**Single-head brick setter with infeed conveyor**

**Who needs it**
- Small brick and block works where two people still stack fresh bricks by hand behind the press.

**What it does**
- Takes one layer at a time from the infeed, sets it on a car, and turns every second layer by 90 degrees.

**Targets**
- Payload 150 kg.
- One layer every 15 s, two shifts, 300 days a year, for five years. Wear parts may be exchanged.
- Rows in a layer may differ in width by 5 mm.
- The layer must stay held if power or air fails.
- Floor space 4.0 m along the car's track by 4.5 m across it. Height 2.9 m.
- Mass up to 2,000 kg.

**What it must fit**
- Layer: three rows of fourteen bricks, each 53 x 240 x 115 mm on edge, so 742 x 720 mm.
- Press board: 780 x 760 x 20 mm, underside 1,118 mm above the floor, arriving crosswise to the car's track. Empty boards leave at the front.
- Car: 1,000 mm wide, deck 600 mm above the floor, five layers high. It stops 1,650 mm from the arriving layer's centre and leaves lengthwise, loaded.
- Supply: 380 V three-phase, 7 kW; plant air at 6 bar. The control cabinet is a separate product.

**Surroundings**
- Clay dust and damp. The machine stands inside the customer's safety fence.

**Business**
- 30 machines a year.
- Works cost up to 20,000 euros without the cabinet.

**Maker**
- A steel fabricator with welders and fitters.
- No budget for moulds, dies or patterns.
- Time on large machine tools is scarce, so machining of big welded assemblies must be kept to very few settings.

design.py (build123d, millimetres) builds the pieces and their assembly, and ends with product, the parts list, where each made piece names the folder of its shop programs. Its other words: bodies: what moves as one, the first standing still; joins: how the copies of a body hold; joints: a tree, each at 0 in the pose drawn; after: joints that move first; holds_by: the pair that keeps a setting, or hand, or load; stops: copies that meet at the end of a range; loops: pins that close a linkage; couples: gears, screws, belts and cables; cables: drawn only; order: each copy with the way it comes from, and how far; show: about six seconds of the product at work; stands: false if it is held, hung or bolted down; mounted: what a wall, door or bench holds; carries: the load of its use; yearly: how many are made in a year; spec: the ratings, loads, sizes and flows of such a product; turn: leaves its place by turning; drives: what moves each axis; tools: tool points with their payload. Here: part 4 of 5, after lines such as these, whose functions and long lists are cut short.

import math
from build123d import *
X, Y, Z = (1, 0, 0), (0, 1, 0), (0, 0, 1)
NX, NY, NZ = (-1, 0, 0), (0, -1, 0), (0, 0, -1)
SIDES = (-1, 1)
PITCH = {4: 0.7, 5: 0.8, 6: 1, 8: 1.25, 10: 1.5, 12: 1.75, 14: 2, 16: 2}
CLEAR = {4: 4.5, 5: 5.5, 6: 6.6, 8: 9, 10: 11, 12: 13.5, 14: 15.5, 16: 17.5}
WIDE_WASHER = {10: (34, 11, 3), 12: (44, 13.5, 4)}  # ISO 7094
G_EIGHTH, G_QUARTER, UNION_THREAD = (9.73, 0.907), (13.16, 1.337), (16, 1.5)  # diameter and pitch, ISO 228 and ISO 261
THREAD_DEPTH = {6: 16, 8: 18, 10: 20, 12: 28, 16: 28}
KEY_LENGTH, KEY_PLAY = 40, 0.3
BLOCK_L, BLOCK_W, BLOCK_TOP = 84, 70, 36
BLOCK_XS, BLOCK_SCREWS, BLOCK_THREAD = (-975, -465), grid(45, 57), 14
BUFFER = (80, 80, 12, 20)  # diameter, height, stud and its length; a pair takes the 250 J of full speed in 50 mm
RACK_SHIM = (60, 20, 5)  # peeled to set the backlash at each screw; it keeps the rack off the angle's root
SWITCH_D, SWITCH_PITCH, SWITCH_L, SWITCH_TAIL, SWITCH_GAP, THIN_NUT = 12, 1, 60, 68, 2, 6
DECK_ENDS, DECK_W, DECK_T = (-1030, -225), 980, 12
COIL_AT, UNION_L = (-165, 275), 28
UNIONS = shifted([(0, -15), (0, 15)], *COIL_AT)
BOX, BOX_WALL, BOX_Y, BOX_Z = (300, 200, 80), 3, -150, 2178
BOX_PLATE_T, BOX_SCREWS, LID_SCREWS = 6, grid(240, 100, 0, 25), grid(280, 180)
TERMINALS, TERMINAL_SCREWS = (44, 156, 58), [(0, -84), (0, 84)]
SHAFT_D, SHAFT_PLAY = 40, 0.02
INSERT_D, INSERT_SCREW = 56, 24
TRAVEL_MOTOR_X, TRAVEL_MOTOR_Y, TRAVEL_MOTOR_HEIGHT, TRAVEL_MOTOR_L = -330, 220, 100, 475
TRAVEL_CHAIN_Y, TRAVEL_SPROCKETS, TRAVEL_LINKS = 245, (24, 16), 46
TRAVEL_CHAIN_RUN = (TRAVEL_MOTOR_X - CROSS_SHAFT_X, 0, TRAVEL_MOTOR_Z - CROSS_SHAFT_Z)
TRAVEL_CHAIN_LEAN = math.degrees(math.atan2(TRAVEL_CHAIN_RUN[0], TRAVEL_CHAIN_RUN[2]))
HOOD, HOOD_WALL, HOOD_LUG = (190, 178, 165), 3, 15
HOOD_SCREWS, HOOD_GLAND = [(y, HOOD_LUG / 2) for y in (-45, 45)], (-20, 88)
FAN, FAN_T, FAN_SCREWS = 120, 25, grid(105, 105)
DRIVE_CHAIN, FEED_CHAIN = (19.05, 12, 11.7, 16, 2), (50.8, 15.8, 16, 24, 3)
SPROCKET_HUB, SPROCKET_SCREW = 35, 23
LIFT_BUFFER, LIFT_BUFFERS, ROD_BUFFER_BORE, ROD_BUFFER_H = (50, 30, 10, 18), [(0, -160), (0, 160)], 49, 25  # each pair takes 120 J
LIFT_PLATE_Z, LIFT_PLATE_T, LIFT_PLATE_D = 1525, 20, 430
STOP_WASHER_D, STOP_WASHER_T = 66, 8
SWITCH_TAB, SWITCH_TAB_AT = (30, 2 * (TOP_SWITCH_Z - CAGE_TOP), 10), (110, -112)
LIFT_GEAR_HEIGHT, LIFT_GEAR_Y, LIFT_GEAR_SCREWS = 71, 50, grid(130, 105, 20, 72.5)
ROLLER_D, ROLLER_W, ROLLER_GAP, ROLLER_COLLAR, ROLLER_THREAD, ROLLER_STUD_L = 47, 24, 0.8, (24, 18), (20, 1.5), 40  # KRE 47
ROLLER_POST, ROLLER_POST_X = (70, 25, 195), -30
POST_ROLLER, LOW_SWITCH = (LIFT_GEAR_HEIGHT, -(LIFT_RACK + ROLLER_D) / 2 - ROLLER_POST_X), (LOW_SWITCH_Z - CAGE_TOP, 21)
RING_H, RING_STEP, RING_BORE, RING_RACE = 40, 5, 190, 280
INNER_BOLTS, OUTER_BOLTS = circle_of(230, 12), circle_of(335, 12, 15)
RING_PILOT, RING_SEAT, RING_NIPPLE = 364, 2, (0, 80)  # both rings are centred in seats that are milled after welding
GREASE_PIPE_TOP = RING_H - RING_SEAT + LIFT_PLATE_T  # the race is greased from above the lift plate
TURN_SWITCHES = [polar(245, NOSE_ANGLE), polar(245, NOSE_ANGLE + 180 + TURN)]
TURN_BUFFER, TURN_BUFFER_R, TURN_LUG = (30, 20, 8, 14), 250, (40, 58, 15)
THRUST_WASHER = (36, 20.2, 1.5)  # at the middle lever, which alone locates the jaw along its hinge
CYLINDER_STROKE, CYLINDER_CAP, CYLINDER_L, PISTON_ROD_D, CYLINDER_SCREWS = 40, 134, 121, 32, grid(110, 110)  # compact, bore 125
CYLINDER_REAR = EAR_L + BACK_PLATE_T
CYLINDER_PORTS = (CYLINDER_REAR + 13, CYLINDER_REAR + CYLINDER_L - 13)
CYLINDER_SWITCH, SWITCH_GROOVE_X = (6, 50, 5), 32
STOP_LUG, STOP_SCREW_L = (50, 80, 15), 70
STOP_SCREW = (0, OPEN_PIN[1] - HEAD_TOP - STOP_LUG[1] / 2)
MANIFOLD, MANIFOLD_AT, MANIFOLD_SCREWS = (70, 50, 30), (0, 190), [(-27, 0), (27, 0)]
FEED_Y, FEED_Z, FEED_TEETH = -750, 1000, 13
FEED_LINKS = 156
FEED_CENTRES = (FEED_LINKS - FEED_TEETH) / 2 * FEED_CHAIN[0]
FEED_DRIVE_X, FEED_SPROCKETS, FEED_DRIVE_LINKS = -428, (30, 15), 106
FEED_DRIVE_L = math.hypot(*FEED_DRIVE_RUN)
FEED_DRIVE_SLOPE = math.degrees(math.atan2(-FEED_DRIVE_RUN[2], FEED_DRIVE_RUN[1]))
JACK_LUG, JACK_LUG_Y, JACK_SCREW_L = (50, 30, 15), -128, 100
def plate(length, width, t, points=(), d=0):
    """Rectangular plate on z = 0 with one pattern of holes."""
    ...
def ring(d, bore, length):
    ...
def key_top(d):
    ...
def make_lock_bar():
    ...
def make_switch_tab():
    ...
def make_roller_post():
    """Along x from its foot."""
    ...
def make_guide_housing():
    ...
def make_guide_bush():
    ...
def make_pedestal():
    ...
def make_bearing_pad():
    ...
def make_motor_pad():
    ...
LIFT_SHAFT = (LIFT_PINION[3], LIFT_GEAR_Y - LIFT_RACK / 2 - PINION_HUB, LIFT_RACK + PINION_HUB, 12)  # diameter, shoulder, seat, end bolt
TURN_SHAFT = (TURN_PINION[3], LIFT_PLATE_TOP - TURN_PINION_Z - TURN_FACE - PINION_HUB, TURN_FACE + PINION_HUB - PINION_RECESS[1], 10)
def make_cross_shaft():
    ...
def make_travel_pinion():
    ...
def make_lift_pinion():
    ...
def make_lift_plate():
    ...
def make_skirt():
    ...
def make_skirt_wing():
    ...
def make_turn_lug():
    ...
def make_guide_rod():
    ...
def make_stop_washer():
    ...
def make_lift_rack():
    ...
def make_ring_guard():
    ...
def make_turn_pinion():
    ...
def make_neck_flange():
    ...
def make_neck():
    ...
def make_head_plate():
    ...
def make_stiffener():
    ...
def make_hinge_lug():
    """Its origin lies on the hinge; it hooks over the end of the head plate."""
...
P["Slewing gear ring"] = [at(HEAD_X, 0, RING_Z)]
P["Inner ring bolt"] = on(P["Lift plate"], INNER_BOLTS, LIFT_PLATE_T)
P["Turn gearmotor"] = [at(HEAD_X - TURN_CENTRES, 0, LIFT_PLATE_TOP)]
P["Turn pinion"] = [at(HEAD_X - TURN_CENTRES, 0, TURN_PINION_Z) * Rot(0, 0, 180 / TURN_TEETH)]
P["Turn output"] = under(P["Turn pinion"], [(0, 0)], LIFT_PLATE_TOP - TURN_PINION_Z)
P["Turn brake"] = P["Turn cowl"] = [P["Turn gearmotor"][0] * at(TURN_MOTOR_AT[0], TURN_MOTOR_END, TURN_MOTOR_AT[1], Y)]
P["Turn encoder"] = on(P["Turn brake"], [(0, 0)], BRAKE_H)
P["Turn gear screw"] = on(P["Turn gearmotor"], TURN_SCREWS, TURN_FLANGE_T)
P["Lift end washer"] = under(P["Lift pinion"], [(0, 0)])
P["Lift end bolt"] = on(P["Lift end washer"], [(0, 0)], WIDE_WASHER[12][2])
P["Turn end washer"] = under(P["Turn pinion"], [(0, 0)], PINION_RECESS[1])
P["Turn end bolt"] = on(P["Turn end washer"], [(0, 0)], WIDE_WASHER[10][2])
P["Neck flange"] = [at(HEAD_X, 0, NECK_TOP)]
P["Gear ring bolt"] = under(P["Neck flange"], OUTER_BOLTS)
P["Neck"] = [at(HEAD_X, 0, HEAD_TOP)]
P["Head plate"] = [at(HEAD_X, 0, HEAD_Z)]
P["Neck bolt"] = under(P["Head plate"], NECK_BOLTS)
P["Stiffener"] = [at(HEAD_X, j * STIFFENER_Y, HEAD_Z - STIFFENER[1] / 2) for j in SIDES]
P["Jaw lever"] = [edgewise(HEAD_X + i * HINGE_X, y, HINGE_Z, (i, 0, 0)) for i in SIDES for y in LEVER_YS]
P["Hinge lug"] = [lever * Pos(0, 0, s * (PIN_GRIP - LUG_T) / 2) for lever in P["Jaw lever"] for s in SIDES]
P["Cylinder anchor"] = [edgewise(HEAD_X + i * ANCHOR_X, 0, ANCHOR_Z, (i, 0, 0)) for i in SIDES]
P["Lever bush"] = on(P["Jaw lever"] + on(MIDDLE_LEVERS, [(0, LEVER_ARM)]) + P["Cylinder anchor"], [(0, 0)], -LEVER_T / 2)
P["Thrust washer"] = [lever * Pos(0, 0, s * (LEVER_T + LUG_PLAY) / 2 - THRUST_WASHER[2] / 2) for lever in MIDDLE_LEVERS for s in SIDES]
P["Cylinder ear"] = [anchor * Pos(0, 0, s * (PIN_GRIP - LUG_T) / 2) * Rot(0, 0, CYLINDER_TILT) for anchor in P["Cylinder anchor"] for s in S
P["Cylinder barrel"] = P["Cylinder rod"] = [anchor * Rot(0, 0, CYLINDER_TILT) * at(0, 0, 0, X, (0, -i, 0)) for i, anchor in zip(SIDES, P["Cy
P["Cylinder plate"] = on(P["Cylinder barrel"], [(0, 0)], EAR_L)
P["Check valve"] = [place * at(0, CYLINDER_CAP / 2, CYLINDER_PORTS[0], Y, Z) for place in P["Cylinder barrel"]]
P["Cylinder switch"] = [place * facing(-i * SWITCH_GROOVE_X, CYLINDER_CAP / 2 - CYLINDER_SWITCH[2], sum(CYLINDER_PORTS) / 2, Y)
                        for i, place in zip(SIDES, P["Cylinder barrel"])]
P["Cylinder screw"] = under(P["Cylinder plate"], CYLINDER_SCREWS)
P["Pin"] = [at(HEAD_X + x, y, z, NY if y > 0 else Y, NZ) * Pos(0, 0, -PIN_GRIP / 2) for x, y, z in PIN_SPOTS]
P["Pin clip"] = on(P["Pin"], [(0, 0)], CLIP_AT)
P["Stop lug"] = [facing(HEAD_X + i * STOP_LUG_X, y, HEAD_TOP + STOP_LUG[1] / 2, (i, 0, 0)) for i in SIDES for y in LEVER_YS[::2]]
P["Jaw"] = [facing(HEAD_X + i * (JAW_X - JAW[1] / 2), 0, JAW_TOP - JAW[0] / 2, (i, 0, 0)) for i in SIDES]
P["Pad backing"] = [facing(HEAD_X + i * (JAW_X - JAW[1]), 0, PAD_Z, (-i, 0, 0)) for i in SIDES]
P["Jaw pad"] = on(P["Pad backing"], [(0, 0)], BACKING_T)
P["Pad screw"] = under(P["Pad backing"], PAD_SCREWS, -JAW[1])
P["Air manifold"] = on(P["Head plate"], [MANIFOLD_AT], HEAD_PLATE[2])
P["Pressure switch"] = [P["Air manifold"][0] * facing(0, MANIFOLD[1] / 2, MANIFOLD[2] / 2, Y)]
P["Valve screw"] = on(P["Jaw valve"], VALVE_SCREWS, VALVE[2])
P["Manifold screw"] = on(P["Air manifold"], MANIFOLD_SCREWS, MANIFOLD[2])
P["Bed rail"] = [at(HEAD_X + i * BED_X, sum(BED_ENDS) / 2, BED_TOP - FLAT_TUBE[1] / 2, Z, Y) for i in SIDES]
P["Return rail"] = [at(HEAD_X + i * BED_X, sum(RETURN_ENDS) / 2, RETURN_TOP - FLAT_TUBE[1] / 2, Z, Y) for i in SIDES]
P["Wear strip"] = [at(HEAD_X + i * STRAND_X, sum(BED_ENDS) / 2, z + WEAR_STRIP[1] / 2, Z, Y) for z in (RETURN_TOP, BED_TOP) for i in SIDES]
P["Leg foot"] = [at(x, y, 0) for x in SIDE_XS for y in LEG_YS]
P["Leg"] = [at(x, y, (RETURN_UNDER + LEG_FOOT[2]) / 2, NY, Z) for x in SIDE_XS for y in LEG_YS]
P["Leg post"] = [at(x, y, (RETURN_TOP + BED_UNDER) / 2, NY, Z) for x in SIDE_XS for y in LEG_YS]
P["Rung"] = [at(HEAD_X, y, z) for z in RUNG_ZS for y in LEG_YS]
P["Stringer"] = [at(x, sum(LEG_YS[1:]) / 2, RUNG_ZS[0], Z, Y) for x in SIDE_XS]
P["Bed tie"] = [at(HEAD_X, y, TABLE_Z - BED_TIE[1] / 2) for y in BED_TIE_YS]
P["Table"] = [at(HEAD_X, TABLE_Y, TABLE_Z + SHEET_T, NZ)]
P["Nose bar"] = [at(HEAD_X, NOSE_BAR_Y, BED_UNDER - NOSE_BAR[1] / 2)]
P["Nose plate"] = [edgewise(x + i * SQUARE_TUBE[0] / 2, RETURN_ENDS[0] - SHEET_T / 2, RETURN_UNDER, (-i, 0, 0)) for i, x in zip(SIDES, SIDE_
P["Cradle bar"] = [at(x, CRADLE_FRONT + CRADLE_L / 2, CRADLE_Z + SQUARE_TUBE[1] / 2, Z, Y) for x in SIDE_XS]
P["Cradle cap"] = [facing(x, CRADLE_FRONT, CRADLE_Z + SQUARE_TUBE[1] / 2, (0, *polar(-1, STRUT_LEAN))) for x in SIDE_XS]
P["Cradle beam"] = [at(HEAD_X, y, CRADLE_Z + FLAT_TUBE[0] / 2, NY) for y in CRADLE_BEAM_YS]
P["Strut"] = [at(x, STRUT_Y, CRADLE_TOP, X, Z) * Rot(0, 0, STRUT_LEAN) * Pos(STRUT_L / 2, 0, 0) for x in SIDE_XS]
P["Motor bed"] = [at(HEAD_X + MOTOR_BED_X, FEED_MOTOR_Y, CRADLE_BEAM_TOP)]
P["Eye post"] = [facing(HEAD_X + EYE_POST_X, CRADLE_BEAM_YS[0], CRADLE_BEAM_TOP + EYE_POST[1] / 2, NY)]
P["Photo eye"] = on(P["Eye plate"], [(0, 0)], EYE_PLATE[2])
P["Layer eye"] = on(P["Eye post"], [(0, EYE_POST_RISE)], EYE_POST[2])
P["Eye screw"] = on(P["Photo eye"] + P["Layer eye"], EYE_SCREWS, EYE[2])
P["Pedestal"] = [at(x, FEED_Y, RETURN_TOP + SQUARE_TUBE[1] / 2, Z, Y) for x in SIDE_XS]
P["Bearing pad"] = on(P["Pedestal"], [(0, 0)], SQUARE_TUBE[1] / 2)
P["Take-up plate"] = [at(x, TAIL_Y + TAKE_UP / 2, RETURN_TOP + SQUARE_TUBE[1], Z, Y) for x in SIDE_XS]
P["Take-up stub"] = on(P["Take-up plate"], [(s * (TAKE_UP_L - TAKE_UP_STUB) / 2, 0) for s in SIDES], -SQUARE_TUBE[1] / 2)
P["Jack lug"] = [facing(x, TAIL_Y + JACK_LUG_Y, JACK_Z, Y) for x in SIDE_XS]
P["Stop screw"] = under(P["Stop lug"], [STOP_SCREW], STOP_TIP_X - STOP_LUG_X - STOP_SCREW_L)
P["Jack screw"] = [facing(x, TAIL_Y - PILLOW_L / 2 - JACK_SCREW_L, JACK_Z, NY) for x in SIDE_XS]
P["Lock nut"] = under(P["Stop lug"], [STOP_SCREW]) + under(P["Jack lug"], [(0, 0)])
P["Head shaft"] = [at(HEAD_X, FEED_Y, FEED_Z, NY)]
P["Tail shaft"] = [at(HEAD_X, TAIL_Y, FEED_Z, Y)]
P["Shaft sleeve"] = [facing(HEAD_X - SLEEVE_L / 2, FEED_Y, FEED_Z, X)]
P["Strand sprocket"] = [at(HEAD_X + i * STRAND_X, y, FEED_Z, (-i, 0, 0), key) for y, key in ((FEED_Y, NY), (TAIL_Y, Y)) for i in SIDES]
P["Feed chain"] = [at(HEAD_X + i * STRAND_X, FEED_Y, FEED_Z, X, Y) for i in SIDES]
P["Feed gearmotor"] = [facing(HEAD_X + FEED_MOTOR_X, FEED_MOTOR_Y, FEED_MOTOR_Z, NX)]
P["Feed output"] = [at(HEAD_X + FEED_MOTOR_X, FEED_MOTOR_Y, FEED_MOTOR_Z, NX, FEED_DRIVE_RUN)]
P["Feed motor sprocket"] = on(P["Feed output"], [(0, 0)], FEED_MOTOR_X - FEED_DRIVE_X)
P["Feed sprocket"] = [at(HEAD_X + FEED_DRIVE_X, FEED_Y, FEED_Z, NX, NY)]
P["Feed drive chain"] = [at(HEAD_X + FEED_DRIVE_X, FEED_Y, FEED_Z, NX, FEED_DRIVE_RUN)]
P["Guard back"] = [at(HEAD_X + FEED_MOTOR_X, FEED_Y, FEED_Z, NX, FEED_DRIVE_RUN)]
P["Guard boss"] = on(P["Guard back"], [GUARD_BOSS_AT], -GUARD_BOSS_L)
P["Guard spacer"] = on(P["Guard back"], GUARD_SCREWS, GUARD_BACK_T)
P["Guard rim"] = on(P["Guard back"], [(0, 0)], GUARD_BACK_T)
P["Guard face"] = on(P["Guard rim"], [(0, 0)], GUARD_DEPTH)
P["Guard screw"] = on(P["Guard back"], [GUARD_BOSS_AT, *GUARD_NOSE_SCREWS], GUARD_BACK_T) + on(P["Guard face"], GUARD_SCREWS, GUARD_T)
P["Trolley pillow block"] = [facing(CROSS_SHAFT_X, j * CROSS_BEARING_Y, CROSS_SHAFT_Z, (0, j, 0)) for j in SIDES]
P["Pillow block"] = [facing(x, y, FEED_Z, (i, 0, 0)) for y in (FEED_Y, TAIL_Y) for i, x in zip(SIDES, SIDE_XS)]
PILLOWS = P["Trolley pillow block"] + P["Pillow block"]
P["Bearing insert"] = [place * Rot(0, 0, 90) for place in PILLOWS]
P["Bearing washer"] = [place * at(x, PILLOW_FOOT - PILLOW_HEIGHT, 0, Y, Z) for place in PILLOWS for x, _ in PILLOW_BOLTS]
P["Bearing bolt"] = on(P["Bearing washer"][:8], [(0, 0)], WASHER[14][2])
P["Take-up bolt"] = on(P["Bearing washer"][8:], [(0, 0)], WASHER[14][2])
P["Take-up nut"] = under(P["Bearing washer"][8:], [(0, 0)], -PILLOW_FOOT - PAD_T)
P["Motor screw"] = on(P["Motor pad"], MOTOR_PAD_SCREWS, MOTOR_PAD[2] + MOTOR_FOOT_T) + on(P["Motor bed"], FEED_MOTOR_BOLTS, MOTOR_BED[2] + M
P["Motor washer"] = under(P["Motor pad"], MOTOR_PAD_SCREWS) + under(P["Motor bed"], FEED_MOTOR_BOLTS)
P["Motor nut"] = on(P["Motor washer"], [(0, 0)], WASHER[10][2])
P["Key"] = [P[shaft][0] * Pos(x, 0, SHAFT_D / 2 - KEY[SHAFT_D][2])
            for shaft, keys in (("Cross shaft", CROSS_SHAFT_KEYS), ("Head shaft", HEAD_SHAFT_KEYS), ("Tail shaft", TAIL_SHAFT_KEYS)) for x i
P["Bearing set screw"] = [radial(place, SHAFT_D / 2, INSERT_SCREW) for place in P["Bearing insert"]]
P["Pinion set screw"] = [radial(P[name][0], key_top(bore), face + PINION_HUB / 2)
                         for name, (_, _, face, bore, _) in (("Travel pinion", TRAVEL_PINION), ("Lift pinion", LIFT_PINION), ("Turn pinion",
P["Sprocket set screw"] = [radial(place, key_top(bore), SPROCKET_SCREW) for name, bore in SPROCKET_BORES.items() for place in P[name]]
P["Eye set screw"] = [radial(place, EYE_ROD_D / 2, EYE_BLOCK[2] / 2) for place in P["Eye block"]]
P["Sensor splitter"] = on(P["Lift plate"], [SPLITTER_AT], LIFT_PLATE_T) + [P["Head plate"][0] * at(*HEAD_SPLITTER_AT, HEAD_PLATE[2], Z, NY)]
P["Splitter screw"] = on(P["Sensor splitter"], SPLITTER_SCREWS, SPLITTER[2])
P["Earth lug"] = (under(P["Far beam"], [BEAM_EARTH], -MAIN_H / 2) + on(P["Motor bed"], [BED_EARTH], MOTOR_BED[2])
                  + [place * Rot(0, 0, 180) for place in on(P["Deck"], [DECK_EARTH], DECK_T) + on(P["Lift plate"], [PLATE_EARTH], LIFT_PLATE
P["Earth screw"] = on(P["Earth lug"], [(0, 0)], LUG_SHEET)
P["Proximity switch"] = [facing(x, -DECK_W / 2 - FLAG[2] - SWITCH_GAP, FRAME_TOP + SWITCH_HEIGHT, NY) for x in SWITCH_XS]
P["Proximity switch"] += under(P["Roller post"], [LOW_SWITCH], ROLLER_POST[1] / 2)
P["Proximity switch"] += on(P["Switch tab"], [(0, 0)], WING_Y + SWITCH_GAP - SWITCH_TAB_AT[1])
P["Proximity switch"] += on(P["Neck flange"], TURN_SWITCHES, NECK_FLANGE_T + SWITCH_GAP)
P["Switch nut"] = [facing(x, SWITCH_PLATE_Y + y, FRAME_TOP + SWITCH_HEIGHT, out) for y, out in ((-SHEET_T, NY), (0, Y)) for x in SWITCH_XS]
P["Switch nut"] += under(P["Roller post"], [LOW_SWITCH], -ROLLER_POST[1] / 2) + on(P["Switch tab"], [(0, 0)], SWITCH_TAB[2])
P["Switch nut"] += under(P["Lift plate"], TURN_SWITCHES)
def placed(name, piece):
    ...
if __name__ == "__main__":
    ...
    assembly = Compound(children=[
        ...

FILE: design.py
        *placed("Switch tab", make_switch_tab()),  # Switch tab
        *placed("Lock bar", make_lock_bar()),  # Lock bar
        *placed("Roller post", make_roller_post()),  # Roller post
        *placed("Guide housing", make_guide_housing()),  # Guide housing
        *placed("Guide bush", make_guide_bush()),  # Guide bush
        *placed("Trolley pedestal", make_pedestal()),  # Trolley pedestal
        *placed("Trolley bearing pad", make_bearing_pad()),  # Trolley bearing pad
        *placed("Motor pad", make_motor_pad()),  # Motor pad
        *placed("Cross shaft", make_cross_shaft()),  # Cross shaft

        *placed("Travel pinion", make_travel_pinion()),  # Travel pinion
        *placed("Lift pinion", make_lift_pinion()),  # Lift pinion
        *placed("Lift plate", make_lift_plate()),  # Lift plate
        *placed("Ring guard", make_ring_guard()),  # Ring guard
        *placed("Skirt", make_skirt()),  # Skirt
        *placed("Skirt wing", make_skirt_wing()),  # Skirt wing
        *placed("Turn lug", make_turn_lug()),  # Turn lug
        *placed("Guide rod", make_guide_rod()),  # Guide rod
        *placed("Stop washer", make_stop_washer()),  # Stop washer
        *placed("Lift rack", make_lift_rack()),  # Lift rack
        *placed("Turn pinion", make_turn_pinion()),  # Turn pinion
        *placed("Neck flange", make_neck_flange()),  # Neck flange
        *placed("Neck", make_neck()),  # Neck
        *placed("Head plate", make_head_plate()),  # Head plate
        *placed("Stiffener", make_stiffener()),  # Stiffener
        *placed("Hinge lug", make_hinge_lug()),  # Hinge lug
        *placed("Cylinder anchor", make_cylinder_anchor()),  # Cylinder anchor
        *placed("Cylinder ear", make_cylinder_ear()),  # Cylinder ear
        *placed("Cylinder plate", make_cylinder_plate()),  # Cylinder plate
        *placed("Stop lug", make_stop_lug()),  # Stop lug
        *placed("Jaw", make_jaw()),  # Jaw
        *placed("Jaw lever", make_jaw_lever()),  # Jaw lever
        *placed("Pin", make_pin()),  # Pin
        *placed("Pad backing", make_pad_backing()),  # Pad backing
        *placed("Jaw pad", make_jaw_pad()),  # Jaw pad
        *placed("Bed rail", make_bed_rail()),  # Bed rail
        *placed("Return rail", make_return_rail()),  # Return rail
        *placed("Wear strip", make_wear_strip()),  # Wear strip
        *placed("Leg foot", make_leg_foot()),  # Leg foot
        *placed("Leg", make_leg()),  # Leg
        *placed("Leg post", make_leg_post()),  # Leg post
        *placed("Rung", make_rung()),  # Rung
        *placed("Stringer", make_stringer()),  # Stringer
        *placed("Bed tie", make_bed_tie()),  # Bed tie
        *placed("Table", make_table()),  # Table
        *placed("Nose bar", make_nose_bar()),  # Nose bar
        *placed("Nose plate", make_nose_plate()),  # Nose plate
        *placed("Cradle bar", make_cradle_bar()),  # Cradle bar
        *placed("Cradle cap", make_cradle_cap()),  # Cradle cap
        *placed("Cradle beam", make_cradle_beam()),  # Cradle beam
        *placed("Strut", make_strut()),  # Strut
        *placed("Motor bed", make_motor_bed()),  # Motor bed
        *placed("Eye post", make_eye_post()),  # Eye post
        *placed("Pedestal", make_pedestal()),  # Pedestal
        *placed("Bearing pad", make_bearing_pad()),  # Bearing pad
        *placed("Take-up plate", make_take_up_plate()),  # Take-up plate
        *placed("Take-up stub", make_take_up_stub()),  # Take-up stub
        *placed("Jack lug", make_jack_lug()),  # Jack lug
        *placed("Head shaft", make_head_shaft()),  # Head shaft
        *placed("Tail shaft", make_tail_shaft()),  # Tail shaft
        *placed("Shaft sleeve", make_shaft_sleeve()),  # Shaft sleeve
        *placed("Guard back", make_guard_back()),  # Guard back
        *placed("Guard boss", make_guard_boss()),  # Guard boss
        *placed("Guard spacer", make_guard_spacer()),  # Guard spacer
        *placed("Guard rim", make_guard_rim()),  # Guard rim
        *placed("Guard face", make_guard_face()),  # Guard face
        *placed("Rail bed", make_rail_bed()),  # Rail bed
        *placed("Guide rail", make_guide_rail()),  # Guide rail
        *placed("Guide block", make_guide_block()),  # Guide block
        *placed("Buffer", make_buffer(*BUFFER)),  # Buffer
        *placed("Lift buffer", make_buffer(*LIFT_BUFFER)),  # Lift buffer
        *placed("Turn buffer", make_buffer(*TURN_BUFFER)),  # Turn buffer
        *placed("Rod buffer", ring(STOP_WASHER_D, ROD_BUFFER_BORE, ROD_BUFFER_H)),  # Rod buffer
        *placed("Rod wiper", make_rod_wiper()),  # Rod wiper
        *placed("Roller stud", make_roller_stud()),  # Roller stud
        *placed("Rack roller", make_rack_roller()),  # Rack roller
        *placed("Lever bush", make_lever_bush()),  # Lever bush
        *placed("Thrust washer", ring(*THRUST_WASHER)),  # Thrust washer
        *placed("Grease nipple", make_grease_nipple()),  # Grease nipple
        *placed("Trolley pillow block", make_pillow_block()),  # Trolley pillow block
        *placed("Pillow block", make_pillow_block()),  # Pillow block
        *placed("Bearing insert", make_bearing_insert()),  # Bearing insert
        *placed("Slewing inner ring", make_slewing_inner_ring()),  # Slewing inner ring
        *placed("Slewing gear ring", make_slewing_gear_ring()),  # Slewing gear ring
        *placed("Travel gearmotor", make_travel_gearmotor()),  # Travel gearmotor
        *placed("Travel output", make_output_shaft(30, 65)),  # Travel output
        *placed("Travel brake", make_brake(125)),  # Travel brake
        *placed("Travel encoder", make_encoder()),  # Travel encoder
        *placed("Motor hood", make_motor_hood()),  # Motor hood
        *placed("Fan", make_fan()),  # Fan
        *placed("Travel sprocket", make_sprocket(DRIVE_CHAIN, TRAVEL_SPROCKETS[0], SHAFT_D, TRAVEL_CHAIN_LEAN)),  # Travel sprocket
        *placed("Travel motor sprocket", make_sprocket(DRIVE_CHAIN, TRAVEL_SPROCKETS[1], 30)),  # Travel motor sprocket
        *placed("Travel chain", make_chain(DRIVE_CHAIN, TRAVEL_SPROCKETS, math.hypot(*TRAVEL_CHAIN_RUN), TRAVEL_LINKS)),  # Travel chain
        *placed("Lift gearmotor", make_lift_gearmotor()),  # Lift gearmotor
        *placed("Lift output", make_pinion_shaft(*LIFT_SHAFT)),  # Lift output
        *placed("Lift brake", make_brake(150)),  # Lift brake
        *placed("Lift encoder", make_encoder()),  # Lift encoder
        *placed("Lift cowl", make_cowl(190)),  # Lift cowl
        *placed("Turn gearmotor", make_turn_gearmotor()),  # Turn gearmotor
        *placed("Turn output", make_pinion_shaft(*TURN_SHAFT)),  # Turn output
        *placed("Turn brake", make_brake(100)),  # Turn brake
        *placed("Turn encoder", make_encoder()),  # Turn encoder
        *placed("Turn cowl", make_cowl(136)),  # Turn cowl
        *placed("Cylinder barrel", make_cylinder_barrel()),  # Cylinder barrel
        *placed("Cylinder rod", make_cylinder_rod()),  # Cylinder rod
        *placed("Cylinder switch", plate(*CYLINDER_SWITCH)),  # Cylinder switch
        *placed("Check valve", make_check_valve()),  # Check valve
        *placed("Feed gearmotor", make_feed_gearmotor()),  # Feed gearmotor
        *placed("Feed output", make_output_shaft(30, 65)),  # Feed output
        *placed("Feed sprocket", make_sprocket(DRIVE_CHAIN, FEED_SPROCKETS[0], SHAFT_D, FEED_DRIVE_SLOPE)),  # Feed sprocket
        *placed("Feed motor sprocket", make_sprocket(DRIVE_CHAIN, FEED_SPROCKETS[1], 30)),  # Feed motor sprocket
        *placed("Feed drive chain", make_chain(DRIVE_CHAIN, FEED_SPROCKETS, FEED_DRIVE_L, FEED_DRIVE_LINKS)),  # Feed drive chain
        *placed("Strand sprocket", make_sprocket(FEED_CHAIN, FEED_TEETH, SHAFT_D)),  # Strand sprocket
        *placed("Feed chain", make_chain(FEED_CHAIN, (FEED_TEETH, FEED_TEETH), FEED_CENTRES, FEED_LINKS)),  # Feed chain
        *placed("Inlet connector", make_inlet_connector()),  # Inlet connector
        *placed("Air unit", make_air_unit()),  # Air unit
        *placed("Chain end", make_chain_end()),  # Chain end
        *placed("Junction box", make_junction_box()),  # Junction box
        *placed("Frame box", make_frame_box()),  # Frame box
        *placed("Box lid", make_box_lid()),  # Box lid
        *placed("Box plug", make_box_plug()),  # Box plug
        *placed("Terminal strip", make_terminal_strip()),  # Terminal strip
        *placed("Jaw valve", make_jaw_valve()),  # Jaw valve
        *placed("Air manifold", make_air_manifold()),  # Air manifold
        *placed("Pressure switch", make_pressure_switch()),  # Pressure switch
        *placed("Hose union", make_hose_union()),  # Hose union
        *placed("Proximity switch", make_proximity_switch()),  # Proximity switch
        *placed("Photo eye", make_photo_eye()),  # Photo eye
        *placed("Layer eye", make_layer_eye()),  # Layer eye
        *placed("Sensor splitter", make_sensor_splitter()),  # Sensor splitter
        *placed("Earth lug", make_earth_lug()),  # Earth lug
        *placed("Rack shim", plate(*RACK_SHIM, [(0, 0)], CLEAR[6])),  # Rack shim
        *placed("Rivet nut", make_rivet_nut()),  # Rivet nut
        *placed("Key", make_key()),  # Key
        *placed("Pin clip", make_pin_clip()),  # Pin clip
        *placed("Cap bolt", make_hex_bolt(16, 40)),  # Cap bolt
        *placed("Cap washer", make_washer(16)),  # Cap washer
        *placed("Tie bolt", make_hex_bolt(12, 25)),  # Tie bolt
        *placed("Bearing bolt", make_hex_bolt(14, 35)),  # Bearing bolt
        *placed("Bearing washer", make_washer(14)),  # Bearing washer
        *placed("Take-up bolt", make_hex_bolt(14, 50)),  # Take-up bolt
        *placed("Inner ring bolt", make_hex_bolt(12, 40)),  # Inner ring bolt
        *placed("Gear ring bolt", make_hex_bolt(12, 35)),  # Gear ring bolt
        *placed("Stop screw", make_hex_bolt(12, STOP_SCREW_L)),  # Stop screw
        *placed("Jack screw", make_hex_bolt(12, JACK_SCREW_L)),  # Jack screw
        *placed("Neck bolt", make_hex_bolt(10, 35)),  # Neck bolt
        *placed("Guard screw", make_hex_bolt(8, 16)),  # Guard screw
        *placed("Lock bar screw", make_hex_bolt(8, 20)),  # Lock bar screw
        *placed("Post bolt", make_hex_bolt(10, 35)),  # Post bolt
        *placed("Lift end bolt", make_hex_bolt(12, 30)),  # Lift end bolt
        *placed("Lift end washer", ring(*WIDE_WASHER[12])),  # Lift end washer
        *placed("Turn end bolt", make_hex_bolt(10, 20)),  # Turn end bolt
        *placed("Turn end washer", ring(*WIDE_WASHER[10])),  # Turn end washer
        *placed("Lift rack screw", make_cap_screw(16, 40)),  # Lift rack screw
        *placed("Motor screw", make_hex_bolt(10, 40)),  # Motor screw
        *placed("Motor washer", make_washer(10)),  # Motor washer
        *placed("Motor nut", make_nylon_nut(10)),  # Motor nut
        *placed("Cylinder screw", make_cap_screw(12, 30)),  # Cylinder screw
        *placed("Rail screw", make_cap_screw(6, 25)),  # Rail screw
        *placed("Block screw", make_cap_screw(8, 65)),  # Block screw
        *placed("Rack screw", make_cap_screw(6, 20)),  # Rack screw
        *placed("Rod screw", make_cap_screw(6, 30)),  # Rod screw
        *placed("Stop washer screw", make_cap_screw(6, 20)),  # Stop washer screw
        *placed("Bracket screw", make_cap_screw(5, 10)),  # Bracket screw
        *placed("Valve screw", make_cap_screw(5, 50)),  # Valve screw
        *placed("Manifold screw", make_cap_screw(5, 40)),  # Manifold screw
        *placed("Chain end screw", make_cap_screw(5, 16)),  # Chain end screw
        *placed("Tray nut", make_nylon_nut(5)),  # Tray nut
        *placed("Splitter screw", make_cap_screw(5, 25)),  # Splitter screw
        *placed("Earth screw", make_cap_screw(5, 8)),  # Earth screw
        *placed("Eye socket screw", make_cap_screw(5, 16)),  # Eye socket screw
        *placed("Eye tab screw", make_cap_screw(5, 16)),  # Eye tab screw
        *placed("Hood screw", make_cap_screw(5, 10)),  # Hood screw
        *placed("Fan screw", make_cap_screw(4, 10)),  # Fan screw
        *placed("Box screw", make_cap_screw(4, 10)),  # Box screw
        *placed("Eye screw", make_cap_screw(4, 25)),  # Eye screw
        *placed("Lift gear screw", make_sunk_screw(10, 35)),  # Lift gear screw
        *placed("Housing screw", make_sunk_screw(8, 30)),  # Housing screw
        *placed("Turn gear screw", make_hex_bolt(8, 20)),  # Turn gear screw
        *placed("Pad screw", make_sunk_screw(6, 25)),  # Pad screw
        *placed("Bearing set screw", make_set_screw(8, 10)),  # Bearing set screw
        *placed("Pinion set screw", make_set_screw(8, 10)),  # Pinion set screw
        *placed("Sprocket set screw", make_set_screw(8, 10)),  # Sprocket set screw
        *placed("Eye set screw", make_set_screw(8, 10)),  # Eye set screw
        *placed("Take-up nut", make_nut(14, 12.8)),  # Take-up nut
        *placed("Roller nut", make_nut(ROLLER_THREAD[0], 10)),  # Roller nut
        *placed("Lock nut", make_nut(12, THIN_NUT)),  # Lock nut
        *placed("Switch nut", make_nut(12, THIN_NUT)),  # Switch nut
    ])

FASTENERS = {
    "Cap bolt": "ISO4017 M16x40", "Cap washer": "ISO7089 M16", "Tie bolt": "ISO4017 M12x25", "Bearing bolt": "ISO4017 M14x35",
    "Bearing washer": "ISO7089 M14", "Take-up bolt": "ISO4017 M14x50", "Inner ring bolt": "ISO4017 M12x40", "Gear ring bolt": "ISO4017 M12x35",
    "Stop screw": "ISO4017 M12x70", "Jack screw": "ISO4017 M12x100", "Neck bolt": "ISO4017 M10x35", "Guard screw": "ISO4017 M8x16",
    "Lift rack screw": "ISO4762 M16x40", "Motor screw": "ISO4017 M10x40", "Motor washer": "ISO7089 M10", "Motor nut": "ISO7040 M10",
    "Cylinder screw": "ISO4762 M12x30", "Post bolt": "ISO4017 M10x35", "Rail screw": "ISO4762 M6x25", "Block screw": "ISO4762 M8x65",
    "Rack screw": "ISO4762 M6x20", "Rod screw": "ISO4762 M6x30", "Stop washer screw": "ISO4762 M6x20", "Bracket screw": "ISO4762 M5x10",
    "Valve screw": "ISO4762 M5x50", "Manifold screw": "ISO4762 M5x40", "Chain end screw": "ISO4762 M5x16", "Tray nut": "ISO7040 M5",
    "Splitter screw": "ISO4762 M5x25", "Earth screw": "ISO4762 M5x8", "Eye socket screw": "ISO4762 M5x16", "Eye tab screw": "ISO4762 M5x16",
    "Hood screw": "ISO4762 M5x10", "Fan screw": "ISO4762 M4x10", "Box screw": "ISO4762 M4x10", "Eye screw": "ISO4762 M4x25",
    "Lift gear screw": "ISO10642 M10x35", "Housing screw": "ISO10642 M8x30", "Turn gear screw": "ISO4017 M8x20", "Pad screw": "ISO10642 M6x25",
    "Bearing set screw": "ISO4026 M8x10", "Pinion set screw": "ISO4026 M8x10", "Sprocket set screw": "ISO4026 M8x10", "Eye set screw": "ISO4026 M8x10",
    "Take-up nut": "ISO4032 M14", "Lock nut": "ISO4035 M12", "Switch nut": "ISO4035 M12x1", "Roller nut": "ISO4035 M20x1.5",
    "Lift end bolt": "ISO4017 M12x30", "Turn end bolt": "ISO4017 M10x20", "Lock bar screw": "ISO4017 M8x20",
}

GREY, DARK, ORANGE, YELLOW, BLACK = "#b9bdbd paint", "#34353a paint", "#e8431f paint", "#f5a812 paint", "#1b1c1f paint"
S235, C45 = "mild steel S235", "steel C45"


def made(material, finish, names):
    return {name: {"folder": name.lower().replace("trolley ", "").replace(" ", "_").replace("-", "_"), "material": material, "finish": finish}
            for name in names.split(", ")}


def tapped(d, points, z0, z1):
    return [{"male": False, "d": d, "pitch": PITCH[d], "from": [x, y, z0], "to": [x, y, z1]} for x, y in points]


def hub_thread(inner, outer, z):
    return [{"male": False, "d": 8, "pitch": PITCH[8], "from": [outer, 0, z], "to": [inner, 0, z]}]


def thread(size, start, end, male=False):
    return {"male": male, "d": size[0], "pitch": size[1], "from": list(start), "to": list(end)}


def stud_thread(size, length, start=0):
    return [thread(size, (0, 0, -start), (0, 0, -length), True)]


def switch_thread(x, y, z0, z1, male=False):
    return thread((SWITCH_D, SWITCH_PITCH), (x, y, z0), (x, y, z1), male)


def union_threads(t):
    return [thread(UNION_THREAD, (x, y, 0), (x, y, t)) for x, y in UNIONS]


def centre_thread(_, shoulder, seat, screw):
    return tapped(screw, [(0, 0)], shoulder + seat - 1, shoulder + seat - 1 - THREAD_DEPTH[screw])


def bought(name, finish, grams, material="steel", **more):
    return {"bought": name, "finish": finish, "material": material, "grams": grams, **more}


def buffer(kind, grams, d, height, stud_d, stud_l):
    return bought(f"{kind} buffer {d} x {height} with M{stud_d} steel stud", "black rubber", grams, "rubber", threads=stud_thread((stud_d, PITCH[stud_d]), stud_l))


def sprocket(name, bore, grams, finish="blackened steel"):
    return bought(f"sprocket {name}, bore {bore} with keyway", finish, grams, threads=hub_thread(key_top(bore) + KEY_PLAY, sprocket_hub(bore) / 2, SPROCKET_SCREW))


GUIDE = "linear guide: profile rail HGR25 x 2560 with two flange blocks HGW25CC, C 26.5 kN each, with scrapers and grease nipples"
ROLLER = "sealed cam follower needle bearing KRE 47 with eccentric collar"
PILLOW = "pillow block ball bearing UCP208"
SLEWING = "four-point ball slewing bearing 190 x 392 x 45, gear m4 z96, with lip seals and grease pipe"
TRAVEL_MOTOR = "helical gear motor 380 V 1.5 kW 6:1 with 20 N m brake and encoder"
LIFT_MOTOR = "helical-bevel gear motor 380 V 3 kW 18:1 with 40 N m brake and encoder"
TURN_MOTOR = "worm gear motor size 50, 380 V 0.37 kW 20:1 with 5 N m brake and encoder"
FEED_MOTOR = "inline gear motor 380 V 0.75 kW 30:1"
CYLINDER = "compact air cylinder 125 x 40 with rod clevis, throttle tee and two-point piston sensor 24 V"
BOX_THREADS = tapped(4, LID_SCREWS, BOX[2] - BOX_WALL, BOX[2] - BOX_WALL - 12) + tapped(4, TERMINAL_SCREWS, 10, 1)

PIECES = {
    **made(S235, GREY, "Post, Foot plate, Foot rib, Inner knee, Outer knee, Cap plate, Head pad, Tie pad, Tie flange, Near tie, Far tie, End tie, "
           "Near beam, Far beam, End beam, Near rail beam, Far rail beam, Beam cap, Rail rib, Rail stop, Switch plate, Guide bar, "
           "Eye rod, Eye tab, Eye socket, Eye block, Eye plate, Bed rail, Return rail, Wear strip, Leg foot, Leg, Leg post, Rung, Stringer, Bed tie, "
           "Nose plate, Cradle bar, Cradle cap, Cradle beam, Strut, Motor bed, Eye post, Pedestal, Bearing pad, Take-up plate, "
           "Take-up stub, Jack lug, Shaft sleeve, Guard boss, Table, Block packer"),
    **made(S235, DARK, "Rack post, Rack seat, Chain tray, Nose bar"),
    **made(S235, ORANGE, "Deck, Striker, Side rim, End rim, Cross tube, Switch flag, Column, Tower plate, Valve bridge, Box plate, Chain arm, "
           "Cage floor, Switch tab, Trolley pedestal, Trolley bearing pad, Motor pad, Lift plate, Ring guard, Skirt, Skirt wing, Turn lug, Neck flange, "
           "Neck, Head plate, Stiffener, Hinge lug, Cylinder anchor, Cylinder ear, Cylinder plate, Stop lug, Jaw, Jaw lever, Pad backing"),
    **made(S235, YELLOW, "Guard spacer, Lock bar"),
    **made("steel DC01", YELLOW, "Guard back, Guard rim, Guard face"),
    **made(S235, "blackened steel", "Stop washer, Roller post"),
    **made(C45, DARK, "Travel rack"),
    **made(C45, "blackened steel", "Lift rack, Travel pinion, Lift pinion, Turn pinion, Guide housing, Cross shaft, Head shaft, Tail shaft"),
    **made("hardened shaft steel", "chrome", "Guide rod"),
    **made("alloy steel 42CrMo4", "blackened steel", "Pin"),
    **made("phosphor bronze", "bronze", "Guide bush"),
    **made("foam", "#c8452f rubber", "Jaw pad"),  # firm closed-cell rubber sponge: each pad gives 6 to 7 mm, so a row that is 5 short still gets 1.3 kN
    **{name: {"bought": size} for name, size in FASTENERS.items()},
    "Pin clip": {"bought": "DIN6799 12"},
    "Lift end washer": bought("washer ISO 7094 M12", "zinc steel", 43),
    "Turn end washer": bought("washer ISO 7094 M10", "zinc steel", 19),
    "Key": bought("parallel key DIN 6885 A 12 x 8 x 40", "steel", 28),
    "Rail bed": bought("self-levelling epoxy resin grout, poured 3 deep", "dark grey plastic", 490, "epoxy"),
    "Guide rail": bought(GUIDE, "steel", 8200),
    "Guide block": bought(GUIDE, "steel", 590, threads=tapped(8, BLOCK_SCREWS, BLOCK_TOP, BLOCK_TOP - BLOCK_THREAD)),
    "Buffer": buffer("cellular polyurethane crane", 400, *BUFFER),
    "Lift buffer": buffer("rubber", 110, *LIFT_BUFFER),
    "Turn buffer": buffer("rubber", 30, *TURN_BUFFER),
    "Rod buffer": bought("polyurethane buffer ring 49 x 66 x 25, 90 Shore A", "black rubber", 60, "rubber"),
    "Roller stud": bought(ROLLER, "steel", 260, threads=stud_thread(ROLLER_THREAD, ROLLER_STUD_L, ROLLER_COLLAR[1])),
    "Rack roller": bought(ROLLER, "steel", 130),
    "Lever bush": bought("self-lubricating graphite-plugged bronze bush 20 x 24 x 20, 100 MPa", "bronze", 22, "bronze"),
    "Thrust washer": bought("self-lubricating bronze thrust washer 20 x 36 x 1.5", "bronze", 9, "bronze"),
    "Grease nipple": bought("grease nipple DIN 71412 A M6", "zinc steel", 3, threads=stud_thread((6, PITCH[6]), 5.5)),
    "Rod wiper": bought("rod wiper 50 x 58 x 5, metal cased", "black rubber", 10, "rubber NBR"),
    "Pillow block": bought(PILLOW, GREY, 1350, "cast iron"),
    "Trolley pillow block": bought(PILLOW, ORANGE, 1350, "cast iron"),
    "Bearing insert": bought(PILLOW, "steel", 620, threads=hub_thread(SHAFT_D / 2, INSERT_D / 2, INSERT_SCREW)),
    "Slewing inner ring": bought(SLEWING, "steel", 9500, threads=tapped(12, INNER_BOLTS, RING_H, RING_H - 26) + tapped(6, [RING_NIPPLE], GREASE_PIPE_TOP, GREASE_PIPE_TOP - 9)),
    "Slewing gear ring": bought(SLEWING, "steel", 15500, threads=tapped(12, OUTER_BOLTS, 0, 26)),
    "Travel gearmotor": bought(TRAVEL_MOTOR, BLACK, 27000, "cast iron", threads=[
        {"male": False, "d": 5, "pitch": PITCH[5], "from": [i * (HOOD[0] / 2 - HOOD_WALL), y, -TRAVEL_MOTOR_L - z], "to": [i * 75, y, -TRAVEL_MOTOR_L - z]}
        for i in SIDES for y, z in HOOD_SCREWS]),
    "Travel output": bought(TRAVEL_MOTOR, "steel", 590),
    "Travel brake": bought(TRAVEL_MOTOR, "zinc steel", 2600),
    "Travel encoder": bought(TRAVEL_MOTOR, "aluminium", 250, "aluminium"),
    "Motor hood": bought("forced-cooling hood for motor frame 90, with cable gland", BLACK, 1100, "aluminium"),
    "Fan": bought("axial fan 120 x 120 x 25, 24 V 6 W, metal frame", "black plastic", 330, "aluminium", threads=tapped(4, FAN_SCREWS, FAN_T, 0)),
    "Lift gearmotor": bought(LIFT_MOTOR, "#3b4242 paint", 42000, "cast iron", threads=tapped(10, LIFT_GEAR_SCREWS, -LIFT_GEAR_HEIGHT, 22 - LIFT_GEAR_HEIGHT)),
    "Lift output": bought(LIFT_MOTOR, "steel", 840, threads=centre_thread(*LIFT_SHAFT)),
    "Lift brake": bought(LIFT_MOTOR, "zinc steel", 4500),
    "Lift encoder": bought(LIFT_MOTOR, "aluminium", 250, "aluminium"),
    "Lift cowl": bought(LIFT_MOTOR, "#3b4242 paint", 900),
    "Turn gearmotor": bought(TURN_MOTOR, BLACK, 9500, "aluminium"),
    "Turn output": bought(TURN_MOTOR, "steel", 390, threads=centre_thread(*TURN_SHAFT)),
    "Turn brake": bought(TURN_MOTOR, "zinc steel", 1200),
    "Turn encoder": bought(TURN_MOTOR, "aluminium", 250, "aluminium"),
    "Turn cowl": bought(TURN_MOTOR, BLACK, 450),
    "Feed gearmotor": bought(FEED_MOTOR, BLACK, 36000, "cast iron", threads=tapped(8, FEED_NOSE_SCREWS, 0, -18)),
    "Feed output": bought(FEED_MOTOR, "steel", 590),
    "Cylinder barrel": bought(CYLINDER, "#5d6062 paint", 3600, "aluminium", threads=tapped(12, CYLINDER_SCREWS, CYLINDER_REAR, CYLINDER_REAR + 22)
                              + [thread(G_QUARTER, *[(0, CYLINDER_CAP / 2 - depth, CYLINDER_PORTS[0]) for depth in (0, 12)])]),
    "Cylinder rod": bought(CYLINDER, "steel", 1800),
    "Cylinder switch": bought(CYLINDER, "black plastic", 10, "PA6"),
    "Check valve": bought("pilot-operated check valve G1/4 with throttle and manual bleed", "nickel", 90, "brass", threads=stud_thread(G_QUARTER, 9)),
    "Travel sprocket": sprocket("12B z24", SHAFT_D, 1900),
    "Travel motor sprocket": sprocket("12B z16", 30, 950),
    "Feed sprocket": sprocket("12B z30", SHAFT_D, 2700),
    "Feed motor sprocket": sprocket("12B z15", 30, 900),
    "Strand sprocket": sprocket("C2080 z13", SHAFT_D, 4500, GREY),
    "Travel chain": bought("roller chain 12B-1, 46 links", "blackened steel", 1000),
    "Feed drive chain": bought("roller chain 12B-1, 106 links", "blackened steel", 2300),
    "Feed chain": bought("double-pitch conveyor chain C2080, 156 links", "blackened steel", 14500),
    "Inlet connector": bought("heavy-duty connector size 24B, 24 poles and earth, 500 V 16 A, in a surface housing with two multi-cable EMC glands M40", "aluminium", 650, "aluminium"),
    "Air unit": bought("air filter-regulator-lubricator G1/2 with lockable shut-off and dump, gauge and bracket", "#55585a paint", 1400, "aluminium"),
    "Chain end": bought("end bracket of cable chain 35 x 75", "black plastic", 60, "PA6"),
    "Junction box": bought("enclosure 300 x 200 x 80 IP65 with cable glands", "#d6d5c6 paint", 1500, "aluminium", threads=BOX_THREADS),
    "Frame box": bought("enclosure 300 x 200 x 80 IP65 with cable glands and two keyed M23 sockets, 17 and 19 poles", "#d6d5c6 paint", 1600, "aluminium", threads=BOX_THREADS),
    "Box lid": bought("lid of enclosure 300 x 200", "#d6d5c6 paint", 480, "aluminium"),
    "Box plug": bought("blanking grommet 24", "black rubber", 5, "rubber"),
    "Hose union": bought("push-in bulkhead union for 10 mm hose, M16 x 1.5", "nickel", 40, "brass", threads=stud_thread(UNION_THREAD, UNION_L)),
    "Terminal strip": bought("24 three-level terminal blocks 500 V 20 A on DIN rail", "grey plastic", 450, "PA6"),
    "Jaw valve": bought("5/2 solenoid air valve G3/8, two 24 V 3 W coils, bistable", "#2c2f45 paint", 900, "aluminium"),
    "Air manifold": bought("air manifold, two galleries of three push-in ports, with a G1/8 gauge port", BLACK, 250, "aluminium",
                           threads=[thread(G_EIGHTH, *[(0, MANIFOLD[1] / 2 - depth, MANIFOLD[2] / 2) for depth in (0, 10)])]),
    "Pressure switch": bought("pressure switch G1/8, 24 V PNP, set to 5 bar", "nickel", 70, "brass", threads=stud_thread(G_EIGHTH, 7)),
    "Proximity switch": bought("inductive proximity switch M12 x 1, flush, 4 mm range, 24 V PNP", "nickel", 35, "brass", threads=[switch_thread(0, 0, 0, SWITCH_L, True)]),
    "Photo eye": bought("diffuse photoelectric sensor 24 V PNP", "#1c66d0 plastic", 90, "ABS"),
    "Layer eye": bought("diffuse photoelectric sensor 24 V PNP, end-sensing, 700 mm", "#1c66d0 plastic", 90, "ABS"),
    "Sensor splitter": bought("passive M12 sensor distributor with its four plugs", "black plastic", 160, "PA6"),
    "Earth lug": bought("crimp ring terminal M5 for 6 mm2", "tin", 2, "copper"),
    "Rack shim": bought("peelable laminated shim 60 x 20 x 5 for M6", "blackened steel", 45),
    "Rivet nut": bought("blind rivet nut M5, flat head", "zinc steel", 2, threads=tapped(5, [(0, 0)], -3, -10)),
}
PIECES["Deck"]["threads"] = union_threads(DECK_T)
PIECES["Roller post"]["threads"] = [switch_thread(*LOW_SWITCH, -ROLLER_POST[1] / 2, ROLLER_POST[1] / 2)]
PIECES["Switch tab"]["threads"] = [switch_thread(0, 0, 0, SWITCH_TAB[2])]
PIECES["Lift plate"]["threads"] = [switch_thread(x, y, 0, LIFT_PLATE_T) for x, y in TURN_SWITCHES] + union_threads(LIFT_PLATE_T)
PIECES["Stop lug"]["threads"] = tapped(12, [STOP_SCREW], 0, STOP_LUG[2])

def some(name, *numbers):
    return [f"{name}-{k}" for k in numbers or range(1, len(P[name]) + 1)]


def every(names):
    return [copy for name in names.split(", ") for copy in some(name)]


def share(name, k, parts):
    """The k-th of so many equal runs of a piece's copies."""
    each = len(P[name]) // parts
    return some(name, *range((k - 1) * each + 1, k * each + 1))


def place_of(copy):
    name, _, number = copy.rpartition("-")
    return P[name][int(number) - 1]


JAWS = {1: "left jaw", 2: "right jaw"}
BODIES = {
    "frame": [],
    "trolley": every("Guide block, Block packer, Block screw, Deck, Striker, Side rim, End rim, Cross tube, Switch flag, Column, Tower plate, Valve bridge, "
                     "Jaw valve, Valve screw, Box plate, Junction box, Box plug, Chain arm, Cage floor, Lift buffer, Switch tab, Roller post, Post bolt, "
                     "Roller stud, Roller nut, Guide housing, Housing screw, Guide bush, Rod wiper, Lift gearmotor, Lift brake, Lift encoder, Lift cowl, "
                     "Lift gear screw, Trolley pedestal, Trolley bearing pad, Trolley pillow block, Motor pad, Travel gearmotor, Travel brake, Travel encoder, "
                     "Motor hood, Hood screw, Fan, Fan screw, Travel chain, Lock bar, Lock bar screw")
    + ["Box lid-1", "Terminal strip-1"] + share("Box screw", 1, 2) + some("Bracket screw", 7, 8, 9, 10)
    + some("Chain end", 2) + some("Chain end screw", 3, 4) + some("Grease nipple", 1, 2) + some("Hose union", 1, 2)
    + share("Bearing washer", 1, 3) + share("Motor washer", 1, 2) + share("Motor nut", 1, 2) + ["Earth lug-3", "Earth screw-3"]
    + share("Bearing bolt", 1, 2) + share("Motor screw", 1, 2) + some("Proximity switch", 3, 4) + some("Switch nut", 5, 6),
    "cross shaft": every("Cross shaft, Travel pinion, Travel sprocket") + some("Key", 1, 2) + some("Bearing insert", 1, 2)
    + some("Bearing set screw", 1, 2) + ["Pinion set screw-1", "Sprocket set screw-1"],
    "travel output": ["Travel output-1", "Travel motor sprocket-1", "Sprocket set screw-2"],
    "lift output": every("Lift output, Lift pinion, Lift end washer, Lift end bolt") + ["Pinion set screw-2"],
    "rack roller": ["Rack roller-1"],
    "lift": every("Lift plate, Ring guard, Skirt, Skirt wing, Turn lug, Turn buffer, Guide rod, Rod screw, Rod buffer, Stop washer, Stop washer screw, "
                  "Lift rack, Lift rack screw, Slewing inner ring, Inner ring bolt, Turn gearmotor, Turn brake, Turn encoder, Turn cowl, Turn gear screw")
    + ["Sensor splitter-1", "Grease nipple-3", "Earth lug-4", "Earth screw-4"] + some("Splitter screw", 1, 2) + some("Hose union", 3, 4)
    + some("Proximity switch", 5, 6) + some("Switch nut", 7, 8),
    "turn output": every("Turn output, Turn pinion, Turn end washer, Turn end bolt") + ["Pinion set screw-3"],
    "head": every("Slewing gear ring, Neck flange, Gear ring bolt, Neck, Head plate, Neck bolt, Stiffener, Hinge lug, Thrust washer, Cylinder anchor, "
                  "Stop lug, Stop screw, Air manifold, Manifold screw, Pressure switch")
    + ["Sensor splitter-2"] + some("Splitter screw", 3, 4) + some("Lever bush", 9, 10)
    + some("Lock nut", 1, 2, 3, 4) + some("Pin", *range(1, 7)) + some("Pin clip", *range(1, 7)),
    **{jaw: [copy for name in ("Jaw", "Jaw lever", "Pad backing", "Jaw pad", "Pad screw") for copy in share(name, k, 2)]
       + some("Lever bush", 3 * k - 2, 3 * k - 1, 3 * k, 6 + k) for k, jaw in JAWS.items()},
    **{f"barrel {k}": [copy for name in ("Cylinder barrel", "Cylinder switch", "Check valve", "Cylinder plate", "Cylinder ear", "Cylinder screw")
                       for copy in share(name, k, 2)] + [f"Pin-{6 + k}", f"Pin clip-{6 + k}"] for k in JAWS},
    **{f"piston {k}": [f"Cylinder rod-{k}", f"Pin-{8 + k}", f"Pin clip-{8 + k}"] for k in JAWS},
    "head shaft": every("Head shaft, Shaft sleeve, Feed sprocket") + some("Strand sprocket", 1, 2) + some("Key", 3, 4, 5)
    + some("Bearing insert", 3, 4) + some("Bearing set screw", 3, 4) + some("Sprocket set screw", 3, 5, 6),
    "tail shaft": ["Tail shaft-1"] + some("Strand sprocket", 3, 4) + some("Key", 6, 7)
    + some("Bearing insert", 5, 6) + some("Bearing set screw", 5, 6) + some("Sprocket set screw", 7, 8),
    "feed output": ["Feed output-1", "Feed motor sprocket-1", "Sprocket set screw-4"],
}

JOINS = []  # filled by the steps of the order


def put(copies, side=Z, travel=300):
    """A step from a side of the product."""
    return [{"put": [copies] if isinstance(copies, str) else copies, "from": list(side), "travel": travel}]


def fit(copies, side=Z, travel=100):
    """Steps along each copy's own axis, as for screws."""
    sides = {}
    for copy in [copies] if isinstance(copies, str) else copies:
        sides.setdefault(tuple(way(place_of(copy), side)), []).append(copy)
    return [step for direction, batch in sides.items() for step in put(batch, direction, travel)]


def join(steps, onto, how="weld"):
    """Joins what the steps put to all of onto."""
    JOINS.extend([copy, other, how] for step in steps for copy in step["put"] for other in ([onto] if isinstance(onto, str) else onto))
    return steps


def group(name, steps):
    return [{"group": name, "steps": steps}]


def each(numbers, steps):
    return [step for k in numbers for step in steps(k)]


def post_steps(k):
    post, foot, cap = f"Post-{k}", f"Foot plate-{k}", f"Cap plate-{k}"
    return group(f"post {k}", put(foot) + join(put(post), foot) + join(put(share("Foot rib", k, 4)), [foot, post]) + join(put(cap), post)
                 + join(fit([f"Inner knee-{k}", f"Outer knee-{k}"], X), [post, cap]) + join(fit(some("Tie pad", k, k + 4)), post)) + put(f"@post {k}")


def tie_steps(k):
    tie, flanges = [("Near tie-1", (1, 3)), ("Far tie-1", (2, 4)), ("End tie-1", (5, 6)), ("End tie-2", (7, 8))][k - 1]
    return (group(f"tie {k}", put(tie) + join(fit(some("Tie flange", *flanges), NZ), tie)) + put(f"@tie {k}", (NY, Y, NX, X)[k - 1])
            + fit([bolt for flange in flanges for bolt in share("Tie bolt", flange, 8)]))


def top_side_steps(k):
    beam, rail_beam_copy = [("Near beam-1", "Near rail beam-1"), ("Far beam-1", "Far rail beam-1")][k - 1]
    return (join(put(some("Head pad", k, k + 2), NZ), beam) + join(fit(share("Beam cap", k, 4)), beam)
            + join(put(rail_beam_copy), some("End beam")) + join(fit(share("Beam cap", k + 2, 4)), rail_beam_copy)
            + join(put(share("Rail rib", k, 2)), [beam, rail_beam_copy]) + join(put(share("Rail stop", k, 2)), rail_beam_copy))


def conveyor_side_steps(k):
    low, bed, bar_copy, legs = f"Return rail-{k}", f"Bed rail-{k}", f"Cradle bar-{k}", range(3 * k - 2, 3 * k + 1)
    return group(f"conveyor side {k}", put(low) + join(put(f"Wear strip-{k}"), low) + join(put(share("Leg", k, 2), NZ), low)
                 + each(legs, lambda n: join(put(f"Leg foot-{n}", NZ), f"Leg-{n}"))
                 + join(put(f"Stringer-{k}", X), some("Leg", *legs[1:])) + join(put(bar_copy, NY), f"Leg-{legs[0]}")
                 + join(put(f"Cradle cap-{k}", NY), bar_copy) + join(put(f"Strut-{k}", X), [low, bar_copy])
                 + join(put(f"Pedestal-{k}"), low) + join(put(f"Bearing pad-{k}"), f"Pedestal-{k}") + join(put(f"Nose plate-{k}", NY), [low, f"Pedestal-{k}"])
                 + join(put(share("Take-up stub", k, 2)), low) + join(put(f"Take-up plate-{k}"), share("Take-up stub", k, 2))
                 + join(put(f"Jack lug-{k}"), f"Take-up plate-{k}") + join(put(share("Leg post", k, 2)), low)
                 + join(put(bed), share("Leg post", k, 2)) + join(put(f"Wear strip-{k + 2}"), bed))


def bearing_steps(k):
    return put([every("Trolley pillow block, Pillow block")[k - 1], f"Bearing insert-{k}"], way(PILLOWS[k - 1])) + fit(f"Bearing set screw-{k}")


def rail_steps(k):
    """The near rail is the datum, and the far one is set from it with a gauge bar. The blocks slide aside for the screws under them."""
    screws, blocks = share("Rail screw", k, 2), share("Guide block", k, 2)
    covered = [screw for screw in screws if any(abs(spot(place_of(screw))[0] - x) < 0.75 * BLOCK_L for x in BLOCK_XS)]
    return (join([{"put": [f"Rail bed-{k}"], "in_place": "poured"}], ("Near rail beam-1", "Far rail beam-1")[k - 1], "glue")
            + put([f"Guide rail-{k}", *blocks]) + fit([screw for screw in screws if screw not in covered])
            + [{**step, "aside": {copy: [2 * BLOCK_L, 0, 0] for copy in blocks}} for step in fit(covered)])


def box_steps(k):
    screws = share("Box screw", k, 2)
    return fit(f"Terminal strip-{k}") + fit(screws[:2]) + fit(f"Box lid-{k}") + fit(screws[2:])


def guide_steps(k):
    housing = f"Guide housing-{k}"
    return (group(f"guide {k}", put(housing) + join(fit(some("Guide bush", k, k + 2)) + fit(some("Rod wiper", k, k + 2)), housing, "press"))
            + put(f"@guide {k}", NZ) + fit(share("Housing screw", k, 2)) + fit(f"Grease nipple-{k}", Z, 40))


def jaw_steps(k):
    jaw = f"Jaw-{k}"
    return (group(JAWS[k], put(jaw) + join(put(share("Jaw lever", k, 2)), jaw)
                  + each(range(3 * k - 2, 3 * k + 1), lambda n: join(fit(f"Lever bush-{n}"), f"Jaw lever-{n}", "press"))
                  + join(fit(f"Lever bush-{6 + k}"), f"Jaw lever-{3 * k - 1}", "press")
                  + fit(f"Pad backing-{k}") + fit(share("Pad screw", k, 2)) + join(fit(f"Jaw pad-{k}"), f"Pad backing-{k}", "glue"))
            + put(f"@{JAWS[k]}", (NX, X)[k - 1]) + put(share("Thrust washer", k, 2)))


def cylinder_steps(k):
    back = f"Cylinder plate-{k}"
    return (group(f"cylinder {k}", put(back) + join(fit(share("Cylinder ear", k, 2), NX), back)
                  + fit([f"Cylinder barrel-{k}", f"Cylinder rod-{k}"]) + fit(share("Cylinder screw", k, 2)) + fit([f"Cylinder switch-{k}", f"Check valve-{k}"]))
            + join(fit(f"Lever bush-{8 + k}"), f"Cylinder anchor-{k}", "press") + put(f"@cylinder {k}"))


def eye_steps(k):
    rod = f"Eye rod-{k}"
    return (join(fit(share("Rivet nut", k, 2)), ("Near tie-1", "Far tie-1")[k - 1], "crimp")  # set by pulling
            + group(f"eye holder {k}", put(f"Eye plate-{k}") + join(put(f"Eye block-{k}"), f"Eye plate-{k}"))
            + group(f"eye {k}", put(f"Eye tab-{k}") + join(put(rod), f"Eye tab-{k}") + put(f"@eye holder {k}", Z, 900)
                    + fit(f"Eye set screw-{k}") + put(f"Eye socket-{k}"))
            + put(f"@eye {k}", (NY, Y)[k - 1]) + fit(share("Eye tab screw", k, 2)) + fit(share("Eye socket screw", k, 2))
            + fit(f"Photo eye-{k}") + fit(share("Eye screw", k, 3)))


def chain_steps(name):
    return [{"put": [copy], "in_place": "opened"} for copy in some(name)]


def motor_bolt_steps(k):
    return fit(share("Motor screw", k, 2), Z, 45) + fit(share("Motor washer", k, 2), Z, 25) + fit(share("Motor nut", k, 2), Z, 25)


def earth_steps(k):
    return fit(f"Earth lug-{k}", Z, 30) + fit(f"Earth screw-{k}", Z, 30)


def motor(axis):
    return [f"{axis} {part}-1" for part in ("gearmotor", "output", "brake", "encoder", "cowl") if f"{axis} {part}" in P]


TOP_FRAME = (put("Near beam-1") + join(put(some("End beam"), Y), "Near beam-1") + join(put("Far beam-1", Y), some("End beam")) + each((1, 2), top_side_steps)
             + join(put(some("Switch plate") + some("Rack post")), "Near rail beam-1") + join(put("Rack seat-1"), some("Rack post"))
             + join(put("Chain tray-1"), "Far rail beam-1") + join(put(some("Guide bar")), ["Far rail beam-1", "Chain tray-1"])
             + put(some("Rack shim")) + put("Travel rack-1") + fit(some("Rack screw")) + fit(some("Buffer")) + each((1, 2), rail_steps)
             + put("Frame box-1") + fit(some("Bracket screw", 11, 12, 13, 14)) + box_steps(2)
             + put("Chain end-1") + fit(some("Chain end screw", 1, 2)) + fit(some("Tray nut"))
             + put(["Inlet connector-1", "Air unit-1"], NZ) + fit(some("Bracket screw", *range(1, 7))) + earth_steps(1)
             + fit(some("Proximity switch", 1, 2)) + fit(some("Switch nut", 1, 2, 3, 4)))
